We rent handling robots to small solar, glass and electronics shops, and they need a Bernoulli gripper: a round, air-driven end effector for flat sheets. The work is glass, bare circuit boards and solar cells, 120 mm across and up, from 0.2 mm thick, weighing up to 0.4 kg. I want a safety factor of three on that weight, and the sheet mustn't slide when the robot accelerates at 5 m/s². Nothing hard may touch it. Each gripper gets clean, dry air at 6 bar from a valve on the robot, through 1 m of 4 x 2.5 mm tube, and can have up to 150 litres a minute. It all works indoors.

Grippers sit side by side at 150 mm pitch, so stay inside a 150 mm circle, and under 400 g. The distance from robot mounting face to sheet has to set by hand anywhere from 48 to 58 mm, and the gripper must level too. Our existing adapter has four M4 threads on a 12 mm square. Customers also swap grippers between robots, so it must come off and go back from above with height and level left as set; we'll drill a second adapter to suit you. They treat rented kit roughly: count on 100 N from a hand or a bad landing, anywhere on the rim. Whatever wears should be replaceable at our depot with hand tools.

We'll build about 300 a year, and I'd like each to cost us under €150 in parts and assembly. We have our own mills, lathes, saws, printers and a welding bench, and regular suppliers for castings, mouldings, sheet metal, rubber, finishing and standard hardware.

The designer's answer:

**What the sheet asks of the air**

A 0.4 kg sheet weighs 3.9 N, so a factor of three asks for 12 N of lift. When the robot accelerates upward at 5 m/s² the sheet pulls 0.4 × 14.8 = 5.9 N, which still leaves a factor of two.

The low pressure has to sit well inside a 120 mm sheet. Over a recess 64 mm across, 12 N needs a mean of 12 / 0.00322 m² = 3.7 kPa below atmosphere. I expect about 6 kPa in the middle at the rated supply. That is an estimate for the bench to confirm.

**Where the air leaves**

A single jet aimed down at the sheet is the simplest layout, but it pushes on the very thing it should lift. I send the air outward instead, from a central nozzle along a conical recess and through a narrow gap under a flat disc.

A solid disc out to the pads would force all the spent air out between them. Six openings 12.7 × 2 mm give about 150 mm², so 130 L/min leaves at 14 m/s. The 0.12 kPa behind that, acting over a 104 mm circle, pushes the sheet off with about 1 N. So the disc stops at 95 mm, and a separate ring carries the pads. The air turns up between them through a passage about 2 mm wide, and the pad gaps take the rest.

Splitting disc and ring also serves the cost. One piece would need bar of about 130 mm instead of 100 mm, 1.7 times the metal, most of it turned to chips.

**Twenty small jets, aimed at the cone**

Twenty 0.4 mm holes total 2.5 mm², half the 4.9 mm² bore of the tube and elbow, so most of the pressure is spent at the jets. With an estimated 4.1 bar left in the chamber, ideal choked flow is about 150 L/min; a discharge factor near 0.86 brings it to 130.

The recess runs from 46 mm across at its floor to 64 mm at the face, 5 mm deep, a slope of 29 degrees. Level jets would strike it at that angle and scatter. Tilted 10 degrees toward the sheet, they glance off at 19 degrees and follow it. A 10 mm radius leads the flow onto the flat face. The nozzle head is 45 mm wide, so the jets have only 9.5 mm to cover radially before the recess edge.

A groove behind the jets shortens each hole to about 3 mm, which a 0.4 mm drill can manage in a jig. That is why the nozzle is its own piece: nobody could drill these holes inside the body.

**Holding the gap over thin work**

Six silicone sponge pads, 2 mm thick and reaching from 104 to 124 mm across, hold the sheet's edge. A centred 120 mm sheet overlaps them by 8 mm all round. On pads alone, 0.5 mm glass would, by estimate, bow by roughly the whole working gap. So six solid silicone spacers stand round the recess on a 76 mm circle, level with the pads, and hold the face 0.5 mm off the sheet. A seventh on the nozzle stands 0.2 mm back and meets only work that bows.

Silicone also gives grip. With a friction coefficient of 0.5, (12 − 5.9) × 0.5 = 3 N holds against the 2 N that 0.4 kg needs at 5 m/s² sideways, even while the robot also accelerates upward.

**Height and level from the same three screws**

A central column with a clamp would set the height, but it takes the place of the air inlet and can't level. Three M5 × 40 countersunk screws on a 55 mm radius do both. Each passes through the top plate and threads into a bracket on the disc. One nut pinches the plate against the screw head, and another locks the screw in the bracket. A turn moves 0.8 mm.

The range comes out at 45 to 60 mm. At 45 the elbow clears the plate by 0.5 mm and the screw tips are level with the brackets' feet. At 60 each screw still has 5 mm in its bracket, about 4.2 mm of it full thread after the chamfers, with the lock nut above.

**A 100 N knock**

The worst sideways case is a tangential hit on the rim at full height. Each screw takes 33 N directly, and up to 100 × 62 / (3 × 55) = 38 N from the twist. Over 22.5 mm between nuts, held at both ends, that bends the thread core to 71 × 11.25 / 6.4 = 125 MPa, against a yield of 210 MPa for A2-50, the softest class of A2 stainless.

An upward blow under one bracket puts about 110 N on its screw. The top plate arm is weakest at its side holes, where 12.3 × 5 mm of metal remains: 110 × 26 / 51 = 56 MPa.

Midway between brackets the ring spans about 107 mm. Treated as a straight clamped beam, 11.3 × 2.5 mm in section, it sees 100 × 107 / 8 / 11.8 = 113 MPa. The curve and any give at the tabs add to that; 6061-T6 yields near 275 MPa.

**Making 300 a year**

The five metal parts we make are 6061-T6, hard anodised against wear. Casting dies would not pay back at 300 sets, and the fits would need machining anyway.

- The body is turned from both ends, then milled for screws, dowels, pockets and notches.
- The nozzle is turned, then drilled in a jig.
- The ring and top plate are milled from plate and the brackets from bar, each in two clampings.
- Pads and spacers are cut from tape-backed silicone on steel-rule dies.

Dowels clock each bracket on the disc, and three ring tabs fit notches in the disc with 0.05 mm clearance, so assembly needs no setting jig.

**Air line and bought parts**

A push-in swivel elbow takes the 4 mm tube into an M5 port and can point between any two screws. A 39 × 1.5 O-ring seals the nozzle. At 6 bar the nozzle is pushed out with 0.6 × 1385 mm² = 830 N, carried by nearly 4 mm of M40 × 1 thread. Screws, nuts and dowels are standard stainless. There are no cables.

**Assembly and swapping**

The O-ring goes on the nozzle and the nozzle into the body, with a pin spanner and removable thread-locker. Brackets go on with their dowels and are screwed from below, then the ring. Pads, spacers and elbow follow. The top plate with its screws and nuts goes on last, is levelled and locked.

The existing adapter's M4 screws enter from underneath, so it is bolted to the bare plate and stays there. For swaps, the second adapter is used in its place: the plate has four M3 threads and two 3 mm dowel holes reached from above, which fit one way only. Worn pads and spacers peel off, and new taped ones go on over fresh primer.

**Check against the brief**

- 0.4 kg with a factor of three: rated 12 N by estimate; to be tested. Lift depends on the jet tilt, so the drilling jig matters.
- Sliding at 5 m/s²: 3 N against 2 N on an assumed friction; to be tested.
- Air: about 130 L/min estimated against 150; to be tested.
- Sheets from 120 mm: met, with 8 mm on the pads when centred.
- Sheets from 0.2 mm thick: missed at full pressure. Thin cells must be lifted with 4 bar or less, and that needs testing. For this a small pressure regulator with push-in ends for 4 mm tube comes in the box, set and locked at the depot to 4 bar, or lower if the test asks for it. It goes into the air line at the robot's valve and must pass about 130 × 5 / 7 = 93 L/min, since the flow falls with the absolute pressure. It is taken out again for heavy sheets: it takes some pressure itself, and their lift has none to spare.
- Nothing hard touches: by estimate 0.44 mm of gap remains over 0.5 mm glass and 0.3 mm over a 0.18 mm cell at 12 N; to be tested. The spacers do touch the sheet inside its edge.
- 150 mm circle: met; the plate tips sweep 128 mm. The air tube must be bent upward inside the circle, and has nearly 60 mm beyond the elbow to do it.
- Under 400 g: about 350 g, estimated; to be weighed.
- 48 to 58 mm: met, 45 to 60 mm. The three screws must be turned in step by hand.
- Levelling: to be tested. Unequal turns do it, but the square seats of the heads and nuts allow only a fraction of a degree once tight. I still have to ask how much tilt your robots need; anything more takes spherical seats under the heads and nuts, which aren't in the model.
- 12 mm M4 square: met. Removal from above with settings kept: met, through the second adapter.
- 100 N on the rim: screws and plate hold by the sums above; the ring and its tabs are to be tested. The M3 joints at the bracket feet aren't shown to hold: the sideways hit tips each foot with up to 71 × 35 = 2500 N·mm, and the screw tension from that has to be worked out.
- Wearing parts changed with hand tools: met.
- €150: not costed, and the regulator counts toward it. Suppliers' prices, machining and assembly times must be added up before release. The separate ring, standard screws for height, and die-cut silicone serve it.

One risk stays: if the air stops, the sheet falls. The robot's stop circuit should leave the valve open. That doesn't help if the supply fails or the tube comes off, so before the gripper is rented out, its robot must stand behind a fence whose gate unlocks only once the robot has stopped and the gripper's air is shut off, when no sheet can still hang from it. That need is missed so far. The fence's height and distance have to be worked out for each shop, from the robot's reach and how far it can throw a sheet, and the gate's lock from the robot's stop circuit and the pressure left after the valve. Neither the pressure regulator nor the fence with its gate is in the model.

design.py (build123d, millimetres) builds the pieces and their assembly, and ends with product, the parts list, where each made piece names the folder of its shop programs. Its other words: bodies: what moves as one, the first standing still; joins: how the copies of a body hold; joints: a tree, each at 0 in the pose drawn; after: joints that move first; holds_by: the pair that keeps a setting, or hand, or load; loose: taken away before the rest moves; stops: copies that meet at the end of a range; couples: gears, screws, belts and cables; order: each copy with the way it comes from, and how far; show: about six seconds of the product at work; stands: false if it is held, hung or bolted down; mounted: what a wall, door or bench holds; prop: only held or worked on; part_of: the larger machine; carries: the load of its use; yearly: how many are made in a year; spec: the ratings, loads, sizes and flows of such a product; drives: what moves each axis; tools: tool points with their payload.

FILE: design.py
"""Bernoulli sheet gripper, 124 mm: air blown outward under a disc draws flat work up against six pads."""
import math

from build123d import *


# Layout
ARMS = 3
FRONT = -90  # the way the first arm points
SCREW_R = 55  # circle of the height screws
HEIGHT, HEIGHT_MIN, HEIGHT_MAX = 52.5, 45, 60  # pads to mounting face: as set, and its limits
EDGE = 0.5  # chamfer on the blue pieces
LEAD_IN = 0.3  # chamfer on thin edges and tapped holes
ROOT = 0.4  # radius in turned shoulders
GAP = 0.5  # working face to the work, kept by the spacers whatever the pads do
LIP_GAP = 1  # ring lip, tabs and nozzle head to the work

# Pads: closed-cell silicone sponge of about 30 Shore A, bought split to +-0.1 with its tape
PADS, PAD_ARC, PAD_T, PAD_CORNER = 6, 46, 2, 1.5
PAD_ID = 104

# Spacers: solid silicone of 60 Shore A, +-0.1 with its tape. Six stand round the recess, level with the pads, and one on the nozzle.
# At 12 N, 0.44 mm of gap is left over 0.5 mm glass and 0.3 over a 0.18 mm cell; a 100 N landing on them alone takes 0.1.
SPACERS, SPACER_R, SPACER_D, SPACER_T = 6, 38, 5, 1
CENTRE_BACK = 0.2  # the middle one stands back, so that only work that bows meets it
POCKET_D, POCKET_DEPTH = SPACER_D + 0.2, SPACER_T - GAP

# Ring, from its lip
RING_OD, RING_RIM_T, LIP_D = 124, 2.5, 95.5
RING_T = PAD_T + RING_RIM_T - LIP_GAP
REBATE_D = PAD_ID - 0.4  # shoulder that locates the pads
SCOOP_ANGLE, LIP_LAND = 90, 0.6  # the cone that turns the spent air upward
SCOOP_DEPTH, SCOOP_STOP = 3.3, 8  # point of its vee; degrees short of each bracket's middle
SCOOP_SLOPE = math.tan(math.radians(SCOOP_ANGLE / 2))
SCOOP_R = LIP_D / 2 - (SCOOP_DEPTH - RING_T + LIP_LAND) * SCOOP_SLOPE
RING_SCREW_R, TAB_R, TAB_ROOT = 47.5, 4.5, 2.5  # tabs under the brackets

# Body, from its working face
DISC_D, DISC_T = 95, PAD_T + RING_RIM_T - GAP
RIM_T, FLAT_D = 0.5, 86  # the underside tapers from the flat face to a thin rim
DRUM_D, DRUM_H = 66, 16
BOSS_D, BOSS_H = 30, 4
RECESS_D, RECESS_FLOOR_D, RECESS_H, RECESS_BLEND = 64, 46, 5, 10
PILOT_D, PILOT_H = 42, 5  # seal bore
NOZZLE_THREAD, NOZZLE_PITCH = 40, 1  # M40 x 1
CHAMBER_TOP, CHAMBER_RELIEF_D, CHAMBER_RELIEF_W = 17, 40.4, 1.5
PORT_D, PORT_PITCH = 5, 0.8  # M5 air port, sealed on its face
BODY_SCREW_R = 36.5
NOTCH_R = TAB_R + 0.05  # three close notches centre and clock the ring by its tabs
BODY_H = DISC_T + DRUM_H + BOSS_H

# Nozzle, from its shoulder
HEAD_D, STEM_H = 45, 11  # a wide head: the jets run only 9.5 to the gap, and reach it still fast
HEAD_H = RECESS_H + GAP - LIP_GAP
PILOT_PLAY, SPIGOT_H = 0.05, 4.5
SEAL_BORE, SEAL_CORD = 39, 1.5  # ISO 3601 O-ring
GROOVE_D, GROOVE_W, GROOVE_Z = 39.6, 2, 2.25  # squeezes it by a fifth
RELIEF_D, RELIEF_W = 38.6, 2
BORE_D, BORE_FLOOR = 35, 3
GALLERY_D, GALLERY_W = 39, 1  # a groove at the floor feeds the jets, and shortens their fine holes
JETS, JET_D = 20, 0.4  # 2.5 mm2 in all, half the bore of the elbow and its tube; close enough to sweep the gap
JET_TILT = 10  # toward the work, so that the jets glance off the recess's cone and carry their speed into the gap
JET_DROP = HEAD_H - BORE_FLOOR - GALLERY_W / 2  # where they leave the gallery
JET_ANGLES = [360 / JETS * (k + 0.5) for k in range(JETS)]
CENTRE_POCKET = SPACER_T + CENTRE_BACK - LIP_GAP
PIN_D, PIN_DEPTH, PIN_R = 2, 1.5, 15  # for a pin spanner

# Bracket
BRACKET_W, BRACKET_H, BRACKET_CORNER = 11, 20, 1
SADDLE_PLAY = 0.15  # hollow end to drum
FOOT_HOLES = [(r - SCREW_R, 0) for r in (BODY_SCREW_R, RING_SCREW_R)]
M3_DEPTH, M3_DRILL_DEPTH = 8, 10
DOWEL_D, DOWEL_L, DOWEL_R, DOWEL_PITCH = 2.5, 8, 41.5, 6  # ISO 2338 m6: two place and clock each bracket on the disc
DOWEL_PRESS_D, DOWEL_SLIP_D = 2.49, 2.52  # reamed: tight in the bracket, sliding in the disc
DOWEL_DEPTH, DOWEL_DRILL_D, DOWEL_DRILL_DEPTH = 5.5, 2.3, 6.5  # the pin stops on the step that the reamer leaves

# Top plate
PLATE_T, WAIST_R, WAIST_FILLET, PLATE_EDGE = 5, 22, 3.5, 0.8
TIP_R, TIP_W, TIP_CORNER = 9, 15, 1.5  # an arc about the height screw, which meets the arm's sides in two corners
WINDOW_IN, WINDOW_OUT, WINDOW_IN_W, WINDOW_OUT_W, WINDOW_CORNER = 19, 38, 15, 8, 2.5
# The finished gripper goes on and off its robot from above, with height and level left as set: four side holes are tapped M3,
# and two are reamed 3 H7 for the adapter's dowels, which fit one way only. Threads and fits
SIDE_HOLE_D, SIDE_HOLE_R, SIDE_HOLE_PITCH = 3, 29, 19
MOUNT_PITCH = 12

# Fasteners: thread, pitch, clearance hole, countersink (DIN 74 F, which leaves each head below its face)
M3, M3_PITCH, M3_CLEAR, M3_SINK = 3, 0.5, 3.4, 7
M3_LENGTH, M3_HEAD, M3_KEY, M3_SOCKET = 10, 6.72, 2, 1.1  # ISO 10642
M4_CLEAR, M4_SINK = 4.5, 9.2  # sunk from below
M5, M5_PITCH, M5_CLEAR, M5_SINK = 5, 0.8, 5.5, 11.6  # sunk so that one diameter of thread holds at full height
M5_LENGTH, M5_HEAD, M5_RIM, M5_KEY, M5_SOCKET = 40, 10, 0.3, 3, 2.3  # DIN 7991
M3_SUNK = (M3_SINK - M3_HEAD) / 2
M5_SUNK = (M5_SINK - M5_HEAD) / 2 - M5_RIM
NUT_AF, NUT_H = 8, 4  # DIN 934
PLATE_NUT_TURNS, LOCK_NUT_TURNS = (45, 15, 15), (25, 25, 45)

# Push-in elbow, M5 to 4 mm tube (ISO 14743)
ELBOW_TURN = 8
ELBOW_NECK_D, ELBOW_NECK_H, ELBOW_AF, ELBOW_HEX_H = 6.6, 1.3, 7, 4
ELBOW_AXIS_H, ELBOW_REACH, ELBOW_D = 10.5, 15.5, 9
GASKET_T, GASKET_SQUEEZE = 0.6, 0.1
ELBOW_THREAD_L, ELBOW_BORE, ELBOW_LEG_D = 3.5, 2.5, 7
SWIVEL_D, SWIVEL_H, ELBOW_PLAY = 4, 2, 0.06
COLLAR_T, COLLAR_NECK_D, COLLAR_TRAVEL = 1.2, 6, 1
TUBE_D, TUBE_DEPTH = 4, 12.5

# Label
LABEL_L, LABEL_H, LABEL_T, LABEL_CORNER = 40, 10, 0.1, 1
LABEL_AT, LABEL_Z = -164, 10  # its middle: round the drum, and above the disc

# The work
WAFER_D, WAFER_T = 120, 0.5
DRAW_IN = 10

# Levels
PAD_Z = WAFER_T
FACE_Z = PAD_Z + GAP
LIP_Z = PAD_Z + LIP_GAP
NOZZLE_Z = FACE_Z + RECESS_H
DECK_Z = FACE_Z + DISC_T
BRACKET_TOP_Z = DECK_Z + BRACKET_H
BOSS_TOP_Z = FACE_Z + BODY_H
MOUNT_Z = PAD_Z + HEIGHT
PLATE_Z = MOUNT_Z - PLATE_T

UP = (Align.CENTER, Align.CENTER, Align.MIN)
DOWN = (Align.CENTER, Align.CENTER, Align.MAX)


def polar(r, angle):
    return r * math.cos(math.radians(angle)), r * math.sin(math.radians(angle))


def drill_point(d):
    """Length of a 118 degree drill point."""
    return d / 2 / math.tan(math.radians(59))


def hole_centres(*patterns):
    """The centres of nested hole patterns."""
    places = [Location()]
    for pattern in patterns:
        places = [outer * inner for outer in places for inner in pattern.local_locations]
    return [(place.position.X, place.position.Y) for place in places]


SCREW_HOLES = hole_centres(PolarLocations(SCREW_R, ARMS))
SIDE_HOLES = hole_centres(PolarLocations(SIDE_HOLE_R, ARMS), GridLocations(0, SIDE_HOLE_PITCH, 1, 2))
LOCATING_HOLES = [(x, y) for x, y in SIDE_HOLES if abs(y) > SIDE_HOLE_R]  # the two that lie furthest apart across the first arm
FIXING_HOLES = [hole for hole in SIDE_HOLES if hole not in LOCATING_HOLES]
MOUNT_HOLES = hole_centres(GridLocations(MOUNT_PITCH, MOUNT_PITCH, 2, 2))
DISC_DOWEL_HOLES = hole_centres(PolarLocations(DOWEL_R, ARMS), GridLocations(0, DOWEL_PITCH, 1, 2))
FOOT_DOWEL_HOLES = [(DOWEL_R - SCREW_R, side * DOWEL_PITCH / 2) for side in (-1, 1)]
POCKETS = hole_centres(PolarLocations(SPACER_R, SPACERS, 180 / SPACERS))


def underside():
    """The face z = 0, seen from below."""
    return Plane((0, 0, 0), x_dir=(1, 0, 0), z_dir=(0, 0, -1))


def at_height(part, z):
    return part.edges().filter_by(lambda e: abs(e.bounding_box().min.Z - z) + abs(e.bounding_box().max.Z - z) < 1e-4)


def corners(sketch, *points):
    return sketch.vertices().filter_by(lambda v: any(math.dist((v.X, v.Y), p) < 1e-4 for p in points))


def body_section():
    """Half section of the body: radius and height."""
    drum_top, seat = DISC_T + DRUM_H, RECESS_H + PILOT_H
    with BuildSketch() as section:
        with BuildLine():
            Polyline(
                (RECESS_D / 2, 0), (FLAT_D / 2, 0), (DISC_D / 2, DISC_T - RIM_T), (DISC_D / 2, DISC_T),
                (DRUM_D / 2, DISC_T), (DRUM_D / 2, drum_top - EDGE), (DRUM_D / 2 - EDGE, drum_top),
                (BOSS_D / 2, drum_top), (BOSS_D / 2, BODY_H - EDGE), (BOSS_D / 2 - EDGE, BODY_H),
                (PORT_D / 2 + LEAD_IN, BODY_H), (PORT_D / 2, BODY_H - LEAD_IN), (PORT_D / 2, CHAMBER_TOP),
                (CHAMBER_RELIEF_D / 2, CHAMBER_TOP), (CHAMBER_RELIEF_D / 2, CHAMBER_TOP - CHAMBER_RELIEF_W),
                (NOZZLE_THREAD / 2, CHAMBER_TOP - CHAMBER_RELIEF_W), (NOZZLE_THREAD / 2, seat + LEAD_IN),
                (NOZZLE_THREAD / 2 + LEAD_IN, seat), (PILOT_D / 2, seat),
                (PILOT_D / 2, RECESS_H + 2 * EDGE), (PILOT_D / 2 + EDGE, RECESS_H),
                (RECESS_FLOOR_D / 2, RECESS_H), close=True)
        make_face()
        fillet(corners(section, (RECESS_D / 2, 0)), RECESS_BLEND)
        fillet(corners(section, (DRUM_D / 2, DISC_T), (BOSS_D / 2, drum_top), (PILOT_D / 2, seat)), ROOT)
    return section.sketch


def disc_outline():
    with BuildSketch() as outline:
        Circle(DISC_D / 2)
        with PolarLocations(RING_SCREW_R, ARMS):
            Circle(NOTCH_R, mode=Mode.SUBTRACT)
        fillet(outline.vertices(), TAB_ROOT)
    return outline.sketch


def make_body():
    with BuildPart() as body:
        revolve(Plane.XZ * body_section(), Axis.Z)
        with BuildSketch():
            Circle(RING_OD / 2)
            add(disc_outline(), mode=Mode.SUBTRACT)
        extrude(amount=DISC_T, mode=Mode.SUBTRACT)
        with Locations(underside()), PolarLocations(BODY_SCREW_R, ARMS):
            CounterSinkHole(M3_CLEAR / 2, M3_SINK / 2, DISC_T, 90)
        with Locations((0, 0, DISC_T)), Locations(*DISC_DOWEL_HOLES):
            CounterSinkHole(DOWEL_SLIP_D / 2, DOWEL_D / 2 + LEAD_IN, DISC_T, 90)
        with Locations(*POCKETS):
            Cylinder(POCKET_D / 2, POCKET_DEPTH, align=UP, mode=Mode.SUBTRACT)
    return body.part


def make_nozzle():
    spigot, floor = (PILOT_D - PILOT_PLAY) / 2, BORE_FLOOR - HEAD_H
    groove_lo, groove_hi = GROOVE_Z - GROOVE_W / 2, GROOVE_Z + GROOVE_W / 2
    jet = Plane(Location((GALLERY_D / 2, 0, -JET_DROP), (0, 90 + JET_TILT, 0)))
    with BuildPart() as nozzle:
        with BuildSketch(Plane.XZ) as section:
            with BuildLine():
                Polyline(
                    (0, -HEAD_H), (HEAD_D / 2 - EDGE, -HEAD_H), (HEAD_D / 2, EDGE - HEAD_H), (HEAD_D / 2, 0),
                    (spigot, 0), (spigot, groove_lo), (GROOVE_D / 2, groove_lo), (GROOVE_D / 2, groove_hi),
                    (spigot, groove_hi), (spigot, SPIGOT_H - EDGE), (spigot - EDGE, SPIGOT_H),
                    (RELIEF_D / 2, SPIGOT_H), (RELIEF_D / 2, SPIGOT_H + RELIEF_W), (NOZZLE_THREAD / 2, SPIGOT_H + RELIEF_W),
                    (NOZZLE_THREAD / 2, STEM_H - (NOZZLE_THREAD - RELIEF_D) / 2), (RELIEF_D / 2, STEM_H),
                    (BORE_D / 2, STEM_H), (BORE_D / 2, floor + GALLERY_W), (GALLERY_D / 2, floor + GALLERY_W),
                    (GALLERY_D / 2, floor), (0, floor), close=True)
            make_face()
            fillet(corners(section, (spigot, 0)), ROOT)
        revolve(axis=Axis.Z)
        with PolarLocations(0, JETS, JET_ANGLES[0]), Locations(jet.offset(-JET_D)):
            Cylinder(JET_D / 2, HEAD_D - GALLERY_D, align=UP, mode=Mode.SUBTRACT)
        with Locations((0, 0, -HEAD_H)):
            Cylinder(POCKET_D / 2, CENTRE_POCKET, align=UP, mode=Mode.SUBTRACT)
        with Locations((0, 0, -HEAD_H)), PolarLocations(PIN_R, 2):
            Cylinder(PIN_D / 2, PIN_DEPTH, align=UP, mode=Mode.SUBTRACT)
            with Locations((0, 0, PIN_DEPTH)):
                Cone(PIN_D / 2, 0, drill_point(PIN_D), align=UP, mode=Mode.SUBTRACT)
    return nozzle.part


def ring_opening():
    with BuildSketch() as opening:
        Circle(LIP_D / 2)
        with PolarLocations(RING_SCREW_R, ARMS):
            Circle(TAB_R, mode=Mode.SUBTRACT)
        fillet(opening.vertices(), TAB_ROOT)
    return opening.sketch


def scoop():
    """A vee with round ends that runs along the lip from one tab to the next."""
    point, width = RING_T - SCOOP_DEPTH, SCOOP_DEPTH * SCOOP_SLOPE
    with BuildPart() as vee:
        with BuildSketch(Plane.XZ.rotated((0, 0, SCOOP_STOP))):
            Polygon((SCOOP_R, point), (SCOOP_R + width, RING_T), (SCOOP_R - width, RING_T), align=None)
        revolve(axis=Axis.Z, revolution_arc=360 / ARMS - 2 * SCOOP_STOP)
        with Locations((0, 0, point)), PolarLocations(SCOOP_R, 2, SCOOP_STOP, 360 / ARMS - 2 * SCOOP_STOP, endpoint=True):
            Cone(0, width, SCOOP_DEPTH, align=UP)
    return vee.part


def make_ring():
    with BuildPart() as ring:
        Cylinder(RING_OD / 2, RING_T, align=UP)
        with BuildSketch():
            Circle(RING_OD / 2)
            Circle(REBATE_D / 2, mode=Mode.SUBTRACT)
        extrude(amount=RING_T - RING_RIM_T, mode=Mode.SUBTRACT)
        extrude(ring_opening(), RING_T, mode=Mode.SUBTRACT)
        chamfer(at_height(ring, 0) + at_height(ring, RING_T), LEAD_IN)
        with PolarLocations(0, ARMS):
            add(scoop(), mode=Mode.SUBTRACT)
        with Locations(underside()), PolarLocations(RING_SCREW_R, ARMS):
            CounterSinkHole(M3_CLEAR / 2, M3_SINK / 2, RING_T, 90)
        with Locations(*SCREW_HOLES):
            Hole(M5_CLEAR / 2)  # clears the height screws' tips at the least height
    return ring.part


def bracket_outline():
    """About the height screw, +X outward: a round nose, and a hollow end that follows the drum."""
    with BuildSketch() as outline:
        with Locations((-SCREW_R / 2, 0)):
            SlotCenterToCenter(SCREW_R, BRACKET_W)
        with Locations((-SCREW_R, 0)):
            Circle(DRUM_D / 2 + SADDLE_PLAY, mode=Mode.SUBTRACT)
        fillet(outline.vertices().filter_by(lambda v: v.X < -BRACKET_W), BRACKET_CORNER)
    return outline.sketch


def make_bracket():
    with BuildPart() as bracket:
        extrude(bracket_outline(), BRACKET_H)
        chamfer(at_height(bracket, 0) + at_height(bracket, BRACKET_H), EDGE)
        with Locations((0, 0, BRACKET_H)):
            CounterSinkHole(M5 / 2, M5 / 2 + LEAD_IN, BRACKET_H, 90)
        with Locations(underside()), Locations(*FOOT_HOLES):
            CounterSinkHole(M3 / 2, M3 / 2 + LEAD_IN, M3_DEPTH, 90)
            Hole((M3 - M3_PITCH) / 2, M3_DRILL_DEPTH)
        with Locations((0, 0, M3_DRILL_DEPTH)), Locations(*FOOT_HOLES):
            Cone((M3 - M3_PITCH) / 2, 0, drill_point(M3 - M3_PITCH), align=UP, mode=Mode.SUBTRACT)
        with Locations(underside()), Locations(*FOOT_DOWEL_HOLES):
            CounterSinkHole(DOWEL_PRESS_D / 2, DOWEL_D / 2 + LEAD_IN, DOWEL_DEPTH, 90)
            Hole(DOWEL_DRILL_D / 2, DOWEL_DRILL_DEPTH)
        with Locations((0, 0, DOWEL_DRILL_DEPTH)), Locations(*FOOT_DOWEL_HOLES):
            Cone(DOWEL_DRILL_D / 2, 0, drill_point(DOWEL_DRILL_D), align=UP, mode=Mode.SUBTRACT)
    return bracket.part


def plate_outline():
    """Three arms whose straight sides run from the waist to an arched tip."""
    waist = Vector(*polar(WAIST_R, 180 / ARMS))
    tip = Vector(SCREW_R + math.sqrt(TIP_R ** 2 - (TIP_W / 2) ** 2), TIP_W / 2)
    with BuildSketch() as arm:
        with BuildLine():
            Polyline(tip, waist, (0, 0), (waist.X, -waist.Y), (tip.X, -tip.Y))
            ThreePointArc((tip.X, -tip.Y), (SCREW_R + TIP_R, 0), tip)
        make_face()
        fillet(corners(arm, (tip.X, tip.Y), (tip.X, -tip.Y)), TIP_CORNER)
    with BuildSketch() as outline:
        with PolarLocations(0, ARMS):
            add(arm.sketch)
        fillet(outline.vertices().filter_by(lambda v: abs(math.hypot(v.X, v.Y) - WAIST_R) < 1e-4), WAIST_FILLET)
    return outline.sketch


def window_outline():
    with BuildSketch() as outline:
        Polygon((WINDOW_IN, -WINDOW_IN_W / 2), (WINDOW_OUT, -WINDOW_OUT_W / 2),
                (WINDOW_OUT, WINDOW_OUT_W / 2), (WINDOW_IN, WINDOW_IN_W / 2), align=None)
        fillet(outline.vertices(), WINDOW_CORNER)
    return outline.sketch


def make_top_plate():
    with BuildPart() as plate:
        extrude(plate_outline(), PLATE_T)
        chamfer(at_height(plate, PLATE_T), PLATE_EDGE)
        chamfer(at_height(plate, 0), EDGE)
        with BuildSketch():
            with PolarLocations(0, ARMS):
                add(window_outline())
        extrude(amount=PLATE_T, mode=Mode.SUBTRACT)
        with Locations((0, 0, PLATE_T)), Locations(*SIDE_HOLES):
            CounterSinkHole(SIDE_HOLE_D / 2, SIDE_HOLE_D / 2 + LEAD_IN, PLATE_T, 90)
        with Locations((0, 0, PLATE_T)), Locations(*SCREW_HOLES):
            CounterSinkHole(M5_CLEAR / 2, M5_SINK / 2, PLATE_T, 90)
        with Locations(underside()), Locations(*MOUNT_HOLES):
            CounterSinkHole(M4_CLEAR / 2, M4_SINK / 2, PLATE_T, 90)
    return plate.part


def pad_outline():
    with BuildSketch() as outline:
        Circle(RING_OD / 2)
        Circle(PAD_ID / 2, mode=Mode.SUBTRACT)
        Polygon((0, 0), polar(RING_OD, -PAD_ARC / 2), polar(RING_OD, PAD_ARC / 2), align=None, mode=Mode.INTERSECT)
        fillet(outline.vertices().filter_by(lambda v: abs(v.Y) > 1), PAD_CORNER)
    return outline.sketch


def make_pad():
    with BuildPart() as pad:
        extrude(pad_outline(), PAD_T)
    return pad.part


def make_spacer():
    with BuildPart() as spacer:
        Cylinder(SPACER_D / 2, SPACER_T, align=UP)
    return spacer.part


def make_dowel():
    with BuildPart() as dowel:
        Cylinder(DOWEL_D / 2, DOWEL_L, align=UP)
        chamfer(dowel.edges().filter_by(GeomType.CIRCLE), DOWEL_D / 10)
    return dowel.part


def countersunk_screw(d, length, head, rim, key, socket):
    """The top of the head lies at z = 0."""
    with BuildPart() as screw:
        Cylinder(d / 2, length, align=DOWN)
        chamfer(at_height(screw, -length), d / 10)
        with Locations((0, 0, -rim)):
            Cone(d / 2, head / 2, (head - d) / 2, align=DOWN)
        if rim:
            Cylinder(head / 2, rim, align=DOWN)
        with BuildSketch():
            RegularPolygon(key / 2, 6, major_radius=False)
        extrude(amount=-socket, mode=Mode.SUBTRACT)
    return screw.part


def make_height_screw():
    return countersunk_screw(M5, M5_LENGTH, M5_HEAD, M5_RIM, M5_KEY, M5_SOCKET)


def make_bracket_screw():
    return countersunk_screw(M3, M3_LENGTH, M3_HEAD, 0, M3_KEY, M3_SOCKET)


def hexagon(across_flats, height):
    """A hexagon with its corners turned off at 30 degrees on both faces."""
    corner = across_flats / 2 / math.cos(math.radians(30))
    face = 0.48 * across_flats
    drop = (corner + LEAD_IN - face) * math.tan(math.radians(30))
    with BuildPart() as prism:
        with BuildSketch(Plane.XZ):
            Polygon((0, 0), (face, 0), (corner + LEAD_IN, drop), (corner + LEAD_IN, height - drop), (face, height), (0, height), align=None)
        revolve(axis=Axis.Z)
        with BuildSketch():
            RegularPolygon(corner, 6)
        extrude(amount=height, mode=Mode.INTERSECT)
    return prism.part


def make_nut():
    with BuildPart() as nut:
        add(hexagon(NUT_AF, NUT_H))
        Hole(M5 / 2)
    return nut.part


def make_o_ring():
    with BuildPart() as o_ring:
        Torus((SEAL_BORE + SEAL_CORD) / 2, SEAL_CORD / 2)
    return o_ring.part


def make_elbow_stud():
    seat = GASKET_T - GASKET_SQUEEZE
    with BuildPart() as stud:
        with Locations((0, 0, seat)):
            Cylinder(PORT_D / 2, ELBOW_THREAD_L + seat, align=DOWN)
            Cylinder(ELBOW_NECK_D / 2, ELBOW_NECK_H - seat, align=UP)
        chamfer(at_height(stud, -ELBOW_THREAD_L), EDGE)
        with Locations((0, 0, ELBOW_NECK_H)):
            add(hexagon(ELBOW_AF, ELBOW_HEX_H))
            Cylinder(SWIVEL_D / 2, ELBOW_HEX_H + SWIVEL_H, align=UP)
        Hole(ELBOW_BORE / 2)
    return stud.part


def make_elbow_gasket():
    with BuildPart() as gasket:
        Cylinder(ELBOW_NECK_D / 2, GASKET_T, align=UP)
        Hole(PORT_D / 2)
    return gasket.part


def make_elbow():
    """The swivelling half, with its release collar; the tube enters from +X."""
    foot = ELBOW_NECK_H + ELBOW_HEX_H
    mouth = Plane((ELBOW_REACH, 0, ELBOW_AXIS_H), z_dir=(1, 0, 0))
    with BuildPart() as elbow:
        with Locations(mouth):
            Cylinder(ELBOW_D / 2, COLLAR_T, align=DOWN)
            Cylinder(COLLAR_NECK_D / 2, COLLAR_T + COLLAR_TRAVEL, align=DOWN)
        with Locations(mouth.offset(-COLLAR_T - COLLAR_TRAVEL)):
            Cylinder(ELBOW_D / 2, ELBOW_REACH - COLLAR_T - COLLAR_TRAVEL + ELBOW_D / 2, align=DOWN)
        fillet(elbow.edges().filter_by(GeomType.CIRCLE).sort_by(Axis.X)[0], ELBOW_D / 3)
        fillet(elbow.edges().filter_by(GeomType.CIRCLE).sort_by(Axis.X)[-1], LEAD_IN)
        with Locations((0, 0, foot)):
            Cylinder(ELBOW_LEG_D / 2, ELBOW_AXIS_H - foot, align=UP)
            Cylinder((SWIVEL_D + ELBOW_PLAY) / 2, SWIVEL_H, align=UP, mode=Mode.SUBTRACT)
            Cylinder(ELBOW_BORE / 2, ELBOW_AXIS_H - foot, align=UP, mode=Mode.SUBTRACT)
        with Locations(mouth):
            Cylinder((TUBE_D + ELBOW_PLAY) / 2, TUBE_DEPTH, align=DOWN, mode=Mode.SUBTRACT)
            Cylinder(TUBE_D / 2 - EDGE, ELBOW_REACH + TUBE_D / 2, align=DOWN, mode=Mode.SUBTRACT)
    return elbow.part


def make_label():
    """Wrapped on the drum, about +X."""
    chord = (DRUM_D + LABEL_T) * math.sin(LABEL_L / DRUM_D)
    with BuildPart() as label:
        Cylinder(DRUM_D / 2 + LABEL_T, LABEL_H + 1)
        Hole(DRUM_D / 2)
        with BuildSketch(Plane.YZ):
            RectangleRounded(chord, LABEL_H, LABEL_CORNER)
        extrude(amount=DRUM_D, mode=Mode.INTERSECT)
    return label.part


def make_wafer():
    with BuildPart() as wafer:
        Cylinder(WAFER_D / 2, WAFER_T, align=UP)
    return wafer.part


ARM_ANGLES = [FRONT + 360 / ARMS * k for k in range(ARMS)]
SCREW_XY = [polar(SCREW_R, a) for a in ARM_ANGLES]

if __name__ == "__main__":
    bracket, pad, nut = make_bracket(), make_pad(), make_nut()
    height_screw, bracket_screw = make_height_screw(), make_bracket_screw()
    spacer, dowel = make_spacer(), make_dowel()
    assembly = Compound(children=[
        Location((0, 0, PLATE_Z), (0, 0, FRONT)) * make_top_plate(),  # Top plate-1
        Location((0, 0, FACE_Z), (0, 0, FRONT)) * make_body(),  # Body-1
        Location((0, 0, NOZZLE_Z)) * make_nozzle(),  # Nozzle-1
        Location((0, 0, NOZZLE_Z + GROOVE_Z)) * make_o_ring(),  # O-ring-1
        Location((0, 0, LIP_Z), (0, 0, FRONT)) * make_ring(),  # Ring-1
        *[Location((*xy, DECK_Z), (0, 0, a)) * bracket for xy, a in zip(SCREW_XY, ARM_ANGLES)],  # Bracket
        *[Location((0, 0, DECK_Z + DOWEL_DEPTH - DOWEL_L), (0, 0, FRONT)) * Location(xy) * dowel for xy in DISC_DOWEL_HOLES],  # Dowel
        *[Location((*polar(BODY_SCREW_R, a), FACE_Z + M3_SUNK), (180, 0, 0)) * bracket_screw for a in ARM_ANGLES],  # Bracket screw
        *[Location((*polar(RING_SCREW_R, a), LIP_Z + M3_SUNK), (180, 0, 0)) * bracket_screw for a in ARM_ANGLES],  # Bracket screw
        *[Location((0, 0, PAD_Z), (0, 0, FRONT + 360 / PADS * k)) * pad for k in range(PADS)],  # Pad
        *[Location((0, 0, PAD_Z), (0, 0, FRONT)) * Location(xy) * spacer for xy in POCKETS],  # Spacer
        Location((0, 0, PAD_Z + CENTRE_BACK)) * spacer,  # Spacer-7
        *[Location((*xy, MOUNT_Z - M5_SUNK)) * height_screw for xy in SCREW_XY],  # Height screw
        *[Location((*xy, PLATE_Z - NUT_H), (0, 0, a)) * nut for xy, a in zip(SCREW_XY, PLATE_NUT_TURNS)],  # Nut
        *[Location((*xy, BRACKET_TOP_Z), (0, 0, a)) * nut for xy, a in zip(SCREW_XY, LOCK_NUT_TURNS)],  # Nut
        Location((0, 0, BOSS_TOP_Z)) * make_elbow_stud(),  # Elbow stud-1
        Location((0, 0, BOSS_TOP_Z)) * make_elbow_gasket(),  # Elbow gasket-1
        Location((0, 0, BOSS_TOP_Z), (0, 0, FRONT + ELBOW_TURN)) * make_elbow(),  # Elbow-1
        Location((0, 0, DECK_Z + LABEL_Z), (0, 0, LABEL_AT)) * make_label(),  # Label-1
        Location((0, 0, 0)) * make_wafer(),  # Wafer-1
    ])

BLUE = "#0a94e0 hard anodised aluminium"
ALUMINIUM = "aluminium 6061-T6"
ELBOW = "push-in swivel elbow M5 to 4 mm tube, 1 MPa"
Z = [0, 0, 1]
N = range(1, ARMS + 1)
# Rated with 6 bar at the robot's valve and 1 m of 4 x 2.5 tube: 4.1 bar in the chamber, 130 L/min and about 6 kPa, by estimate.
# Runs of over 2 m are laid in 6 x 4 up to the wrist. Thin solar cells are lifted with 4 bar or less.
BAR, LIFT = 6, 12
PAYLOAD = 0.4  # kg, a third of the lift
KNOCK = 100  # newtons, from a hand or a hard landing
SLACK = 180  # degrees that free a nut
TRAVEL = [HEIGHT_MIN - HEIGHT, HEIGHT_MAX - HEIGHT]
TURNS = [360 * mm / M5_PITCH for mm in TRAVEL]
NUT_RUN = 360 * (PLATE_Z - BRACKET_TOP_Z - 2 * NUT_H) / M5_PITCH  # until the two nuts of a screw meet


def nuts(plate, lock):
    return {**{f"plate nut {k}": plate for k in N}, **{f"lock nut {k}": lock for k in N}}


def thread(male, d, pitch, start, end, at=(0, 0)):
    return {"male": male, "d": d, "pitch": pitch, "from": [*at, start], "to": [*at, end]}


def dowels(k):
    return [f"Dowel-{2 * k - 1}", f"Dowel-{2 * k}"]


FREED = nuts(-SLACK, SLACK - TURNS[0])
*FACE_SPACERS, CENTRE_SPACER = [f"Spacer-{k + 1}" for k in range(SPACERS + 1)]
product = {
    "name": "Bernoulli sheet gripper, 124 mm",
    "yearly": 300,
    "pieces": {
        "Body": {"folder": "body", "material": ALUMINIUM, "finish": BLUE,
                 "threads": [thread(False, NOZZLE_THREAD, NOZZLE_PITCH, RECESS_H + PILOT_H, CHAMBER_TOP - CHAMBER_RELIEF_W)]},
        "Nozzle": {"folder": "nozzle", "material": ALUMINIUM, "finish": "hard anodised aluminium",
                   "threads": [thread(True, NOZZLE_THREAD, NOZZLE_PITCH, SPIGOT_H + RELIEF_W, STEM_H)]},
        "Ring": {"folder": "ring", "material": ALUMINIUM, "finish": BLUE},
        "Bracket": {"folder": "bracket", "material": ALUMINIUM, "finish": BLUE, "threads": [thread(False, M5, M5_PITCH, 0, BRACKET_H)]},
        "Top plate": {"folder": "top_plate", "material": ALUMINIUM, "finish": BLUE,
                      "threads": [thread(False, M3, M3_PITCH, 0, PLATE_T, xy) for xy in FIXING_HOLES]},
        "Pad": {"folder": "pad", "material": "silicone", "finish": "#3f68cf rubber"},  # silicone sponge
        "Spacer": {"folder": "spacer", "material": "silicone", "finish": "#3f68cf rubber"},
        "Height screw": {"bought": "DIN 7991 M5x40 countersunk socket screw, fully threaded, A2",
                         "material": "stainless steel 304", "finish": "stainless steel",
                         "threads": [thread(True, M5, M5_PITCH, (M5 - M5_HEAD) / 2 - M5_RIM, -M5_LENGTH)]},
        "Nut": {"bought": "DIN 934 M5 hexagon nut, A2", "material": "stainless steel 304", "finish": "stainless steel",
                "threads": [thread(False, M5, M5_PITCH, 0, NUT_H)]},
        "Bracket screw": {"bought": "ISO10642 M3x10", "material": "stainless steel 304", "finish": "stainless steel"},
        "Dowel": {"bought": f"ISO2338 {DOWEL_D}x{DOWEL_L}", "material": "stainless steel 304", "finish": "stainless steel"},
        "O-ring": {"bought": f"ORING {SEAL_BORE}x{SEAL_CORD}", "material": "rubber NBR", "finish": "black rubber"},
        "Elbow stud": {"bought": ELBOW, "material": "brass", "finish": "brass", "grams": 2,
                       "threads": [thread(True, PORT_D, PORT_PITCH, 0, -ELBOW_THREAD_L)]},
        "Elbow gasket": {"bought": ELBOW, "material": "rubber NBR", "finish": "black rubber"},
        "Elbow": {"bought": ELBOW, "material": "PBT", "finish": "#e6eadf plastic", "grams": 1.5},
        "Label": {"bought": "self-adhesive polyester label 40 x 10", "material": "PET", "finish": "white plastic"},
        "Wafer": {"bought": "glass disc cut to 120 x 0.5", "material": "glass", "finish": "clear", "prop": True},
    },
    "bodies": {
        "mount": ["Top plate-1"],
        "cup": ["Body-1", "Nozzle-1", "O-ring-1", "Ring-1", "Elbow stud-1", "Elbow gasket-1", "Label-1",
                *[f"Bracket-{k}" for k in N], *[f"Bracket screw-{k + 1}" for k in range(2 * ARMS)], *[f"Pad-{k + 1}" for k in range(PADS)],
                *FACE_SPACERS, CENTRE_SPACER, *[pin for k in N for pin in dowels(k)]],
        **{f"screw {k}": [f"Height screw-{k}"] for k in N},
        **{f"plate nut {k}": [f"Nut-{k}"] for k in N},
        **{f"lock nut {k}": [f"Nut-{k + ARMS}"] for k in N},
        "elbow": ["Elbow-1"],
        "work": ["Wafer-1"],
    },
    # The pads and spacers are primed and stuck on with silicone adhesive tape, which counts in their thickness
    # The bracket screws and the nozzle are set with removable thread-locker; only their threads are listed
    "joins": [*[[f"Pad-{k + 1}", "Ring-1", "glue"] for k in range(PADS)], ["Label-1", "Body-1", "glue"],
              *[[name, "Body-1", "glue"] for name in FACE_SPACERS], [CENTRE_SPACER, "Nozzle-1", "glue"],
              *[[pin, f"Bracket-{k}", "press"] for k in N for pin in dowels(k)]],
    "joints": [
        {"name": "height", "type": "slide", "on": "mount", "moves": "cup", "at": [0, 0, BRACKET_TOP_Z], "axis": [0, 0, -1],
         "range": TRAVEL, "after": FREED, "holds_by": [f"Nut-{1 + ARMS}", "Bracket-1"]},
        *[{"name": f"screw {k}", "type": "hinge", "on": "mount", "moves": f"screw {k}", "at": [*xy, MOUNT_Z], "axis": Z,
           "range": TURNS, "after": FREED} for k, xy in zip(N, SCREW_XY)],
        *[{"name": f"plate nut {k}", "type": "screw", "on": f"screw {k}", "moves": f"plate nut {k}", "at": [*xy, PLATE_Z], "axis": Z,
           "pitch": M5_PITCH, "range": [-NUT_RUN, 0]} for k, xy in zip(N, SCREW_XY)],
        *[{"name": f"lock nut {k}", "type": "screw", "on": f"screw {k}", "moves": f"lock nut {k}", "at": [*xy, BRACKET_TOP_Z], "axis": Z,
           "pitch": M5_PITCH, "range": [-TURNS[1], NUT_RUN], "after": {"screw 1": TURNS[1]}} for k, xy in zip(N, SCREW_XY)],
        {"name": "swivel", "type": "hinge", "on": "cup", "moves": "elbow", "at": [0, 0, BOSS_TOP_Z], "axis": Z},
        # The wafer is not guided: the air draws it up, and the friction of pads and spacers keeps it from sliding
        {"name": "pick", "type": "slide", "on": "cup", "moves": "work", "at": [0, 0, PAD_Z], "axis": [0, 0, -1],
         "range": [0, DRAW_IN], "loose": True, "holds_by": "load"},
    ],
    # Nothing links the three screws: a hand turns them in step, or unequally to level the cup, which has no joint here
    "couples": [{"follows": "height", "drive": "screw 1", "ratio": M5_PITCH / 360, "between": ["Bracket-1", "Height screw-1"]},
                *[{"follows": f"screw {k}", "drive": "height", "ratio": 360 / M5_PITCH, "between": [f"Height screw-{k}", f"Bracket-{k}"]} for k in N[1:]]],
    # No motors and no electrics: air at 6 bar, switched by a valve on the robot, does the lifting.
    "drives": [],
    "stops": [*[{"joint": f"plate nut {k}", "at": 0, "between": [f"Nut-{k}", "Top plate-1"]} for k in N],
              *[{"joint": f"plate nut {k}", "at": -NUT_RUN, "between": [f"Nut-{k}", f"Nut-{k + ARMS}"]} for k in N],
              *[{"joint": f"lock nut {k}", "at": -TURNS[1], "between": [f"Nut-{k + ARMS}", f"Bracket-{k}"]} for k in N],
              *[{"joint": f"lock nut {k}", "at": NUT_RUN, "between": [f"Nut-{k + ARMS}", f"Nut-{k}"]} for k in N],
              *[{"joint": "pick", "at": 0, "between": ["Wafer-1", name]} for name in ("Pad-1", "Spacer-1")]],
    "order": [
        {"put": ["Body-1"]},
        # The O-ring is stretched over a sleeve on the thread
        {"group": "nozzle", "steps": [{"put": ["Nozzle-1"]}, {"put": ["O-ring-1"], "from": Z, "travel": 15}]},
        {"put": ["@nozzle"], "from": [0, 0, -1], "travel": 25},
        *[{"group": f"bracket {k}", "steps": [{"put": [f"Bracket-{k}"]}, {"put": dowels(k), "from": [0, 0, -1], "travel": 10}]} for k in N],
        *[{"put": [f"@bracket {k}"], "from": Z, "travel": 25} for k in N],
        {"put": [f"Bracket screw-{k}" for k in N], "from": [0, 0, -1], "travel": 15},
        {"put": ["Ring-1"], "from": [0, 0, -1], "travel": 10},
        {"put": [f"Bracket screw-{k + ARMS}" for k in N], "from": [0, 0, -1], "travel": 15},
        {"put": [f"Pad-{k + 1}" for k in range(PADS)], "from": [0, 0, -1], "travel": 5},
        {"put": [*FACE_SPACERS, CENTRE_SPACER], "from": [0, 0, -1], "travel": 5},
        {"put": ["Elbow stud-1", "Elbow gasket-1", "Elbow-1"], "from": Z, "travel": 10},
        {"put": ["Label-1"], "from": [*polar(1, LABEL_AT), 0], "travel": 40},
        {"group": "mount", "steps": [
            {"put": ["Top plate-1"]},  # an adapter on the 12 x 12 square is bolted on now, with a straight driver
            {"put": [f"Height screw-{k}" for k in N], "from": Z, "travel": 45},
            {"put": [f"Nut-{k}" for k in N], "from": [0, 0, -1], "travel": 40},
            {"put": [f"Nut-{k + ARMS}" for k in N], "from": [0, 0, -1], "travel": 20}]},
        # The three screws are wound in by turns with their nuts slack, and the nuts are tightened last
        {"put": ["@mount"], "from": Z, "travel": 30},
        {"put": ["Wafer-1"], "from": [0, 0, -1], "travel": DRAW_IN},
    ],
    "show": [
        {"move": {**FREED, "swivel": 180 / ARMS - ELBOW_TURN}, "seconds": 0.8},  # free the nuts, aim the elbow between two screws
        {"move": {"screw 1": TURNS[0], "pick": -TRAVEL[0]}, "seconds": 1.2},  # wind the cup up, clear of the wafer
        {"move": nuts(0, -TURNS[0]), "seconds": 0.4},  # lock the height
        {"move": {"pick": 0}, "seconds": 0.4},  # air on: the wafer rises to the pads
        {"move": {"pick": 0}, "seconds": 1},  # and hangs there
        {"move": {"pick": -TRAVEL[0]}, "seconds": 0.4},  # air off
        {"move": FREED, "seconds": 0.3},
        {"move": {"screw 1": 0, "pick": 0}, "seconds": 1.2},
        {"move": {**nuts(0, 0), "swivel": 0}, "seconds": 0.6},
    ],
    "tools": [{"on": "Body-1", "at": [0, 0, PAD_Z], "payload_kg": PAYLOAD}],
    "carries": [{"on": ["Body-1"], "newtons": LIFT}],
    "spec": {
        "size": [RING_OD, None, HEIGHT],
        "grams": 350,
        "mates": [["Top plate-1", f"holes {MOUNT_PITCH}"], ["Top plate-1", "M3"], ["Body-1", "M5"]],
        "flows": [{"of": "air", "bar": BAR, "in": [*polar(ELBOW_REACH - 1, FRONT + ELBOW_TURN), BOSS_TOP_Z + ELBOW_AXIS_H],
                   "out": [LIP_D / 2 + 1, 0, DECK_Z - 1], "bore": JET_D}],
        "loads": [{"in": "Nozzle-1", "bar": BAR}, {"in": "Body-1", "bar": BAR},
                  *[{"on": "Ring-1", "newtons": KNOCK, "way": way, "at": [0, RING_OD / 2 - 1, DECK_Z]} for way in (Z, [0, 0, -1], [0, -1, 0])],
                  {"on": "Bracket-1", "newtons": KNOCK, "way": [1, 0, 0], "at": [*SCREW_XY[0], DECK_Z]}],
    },
    "stands": False, "mounted": ["Top plate-1"], "part_of": "handling robot",
}
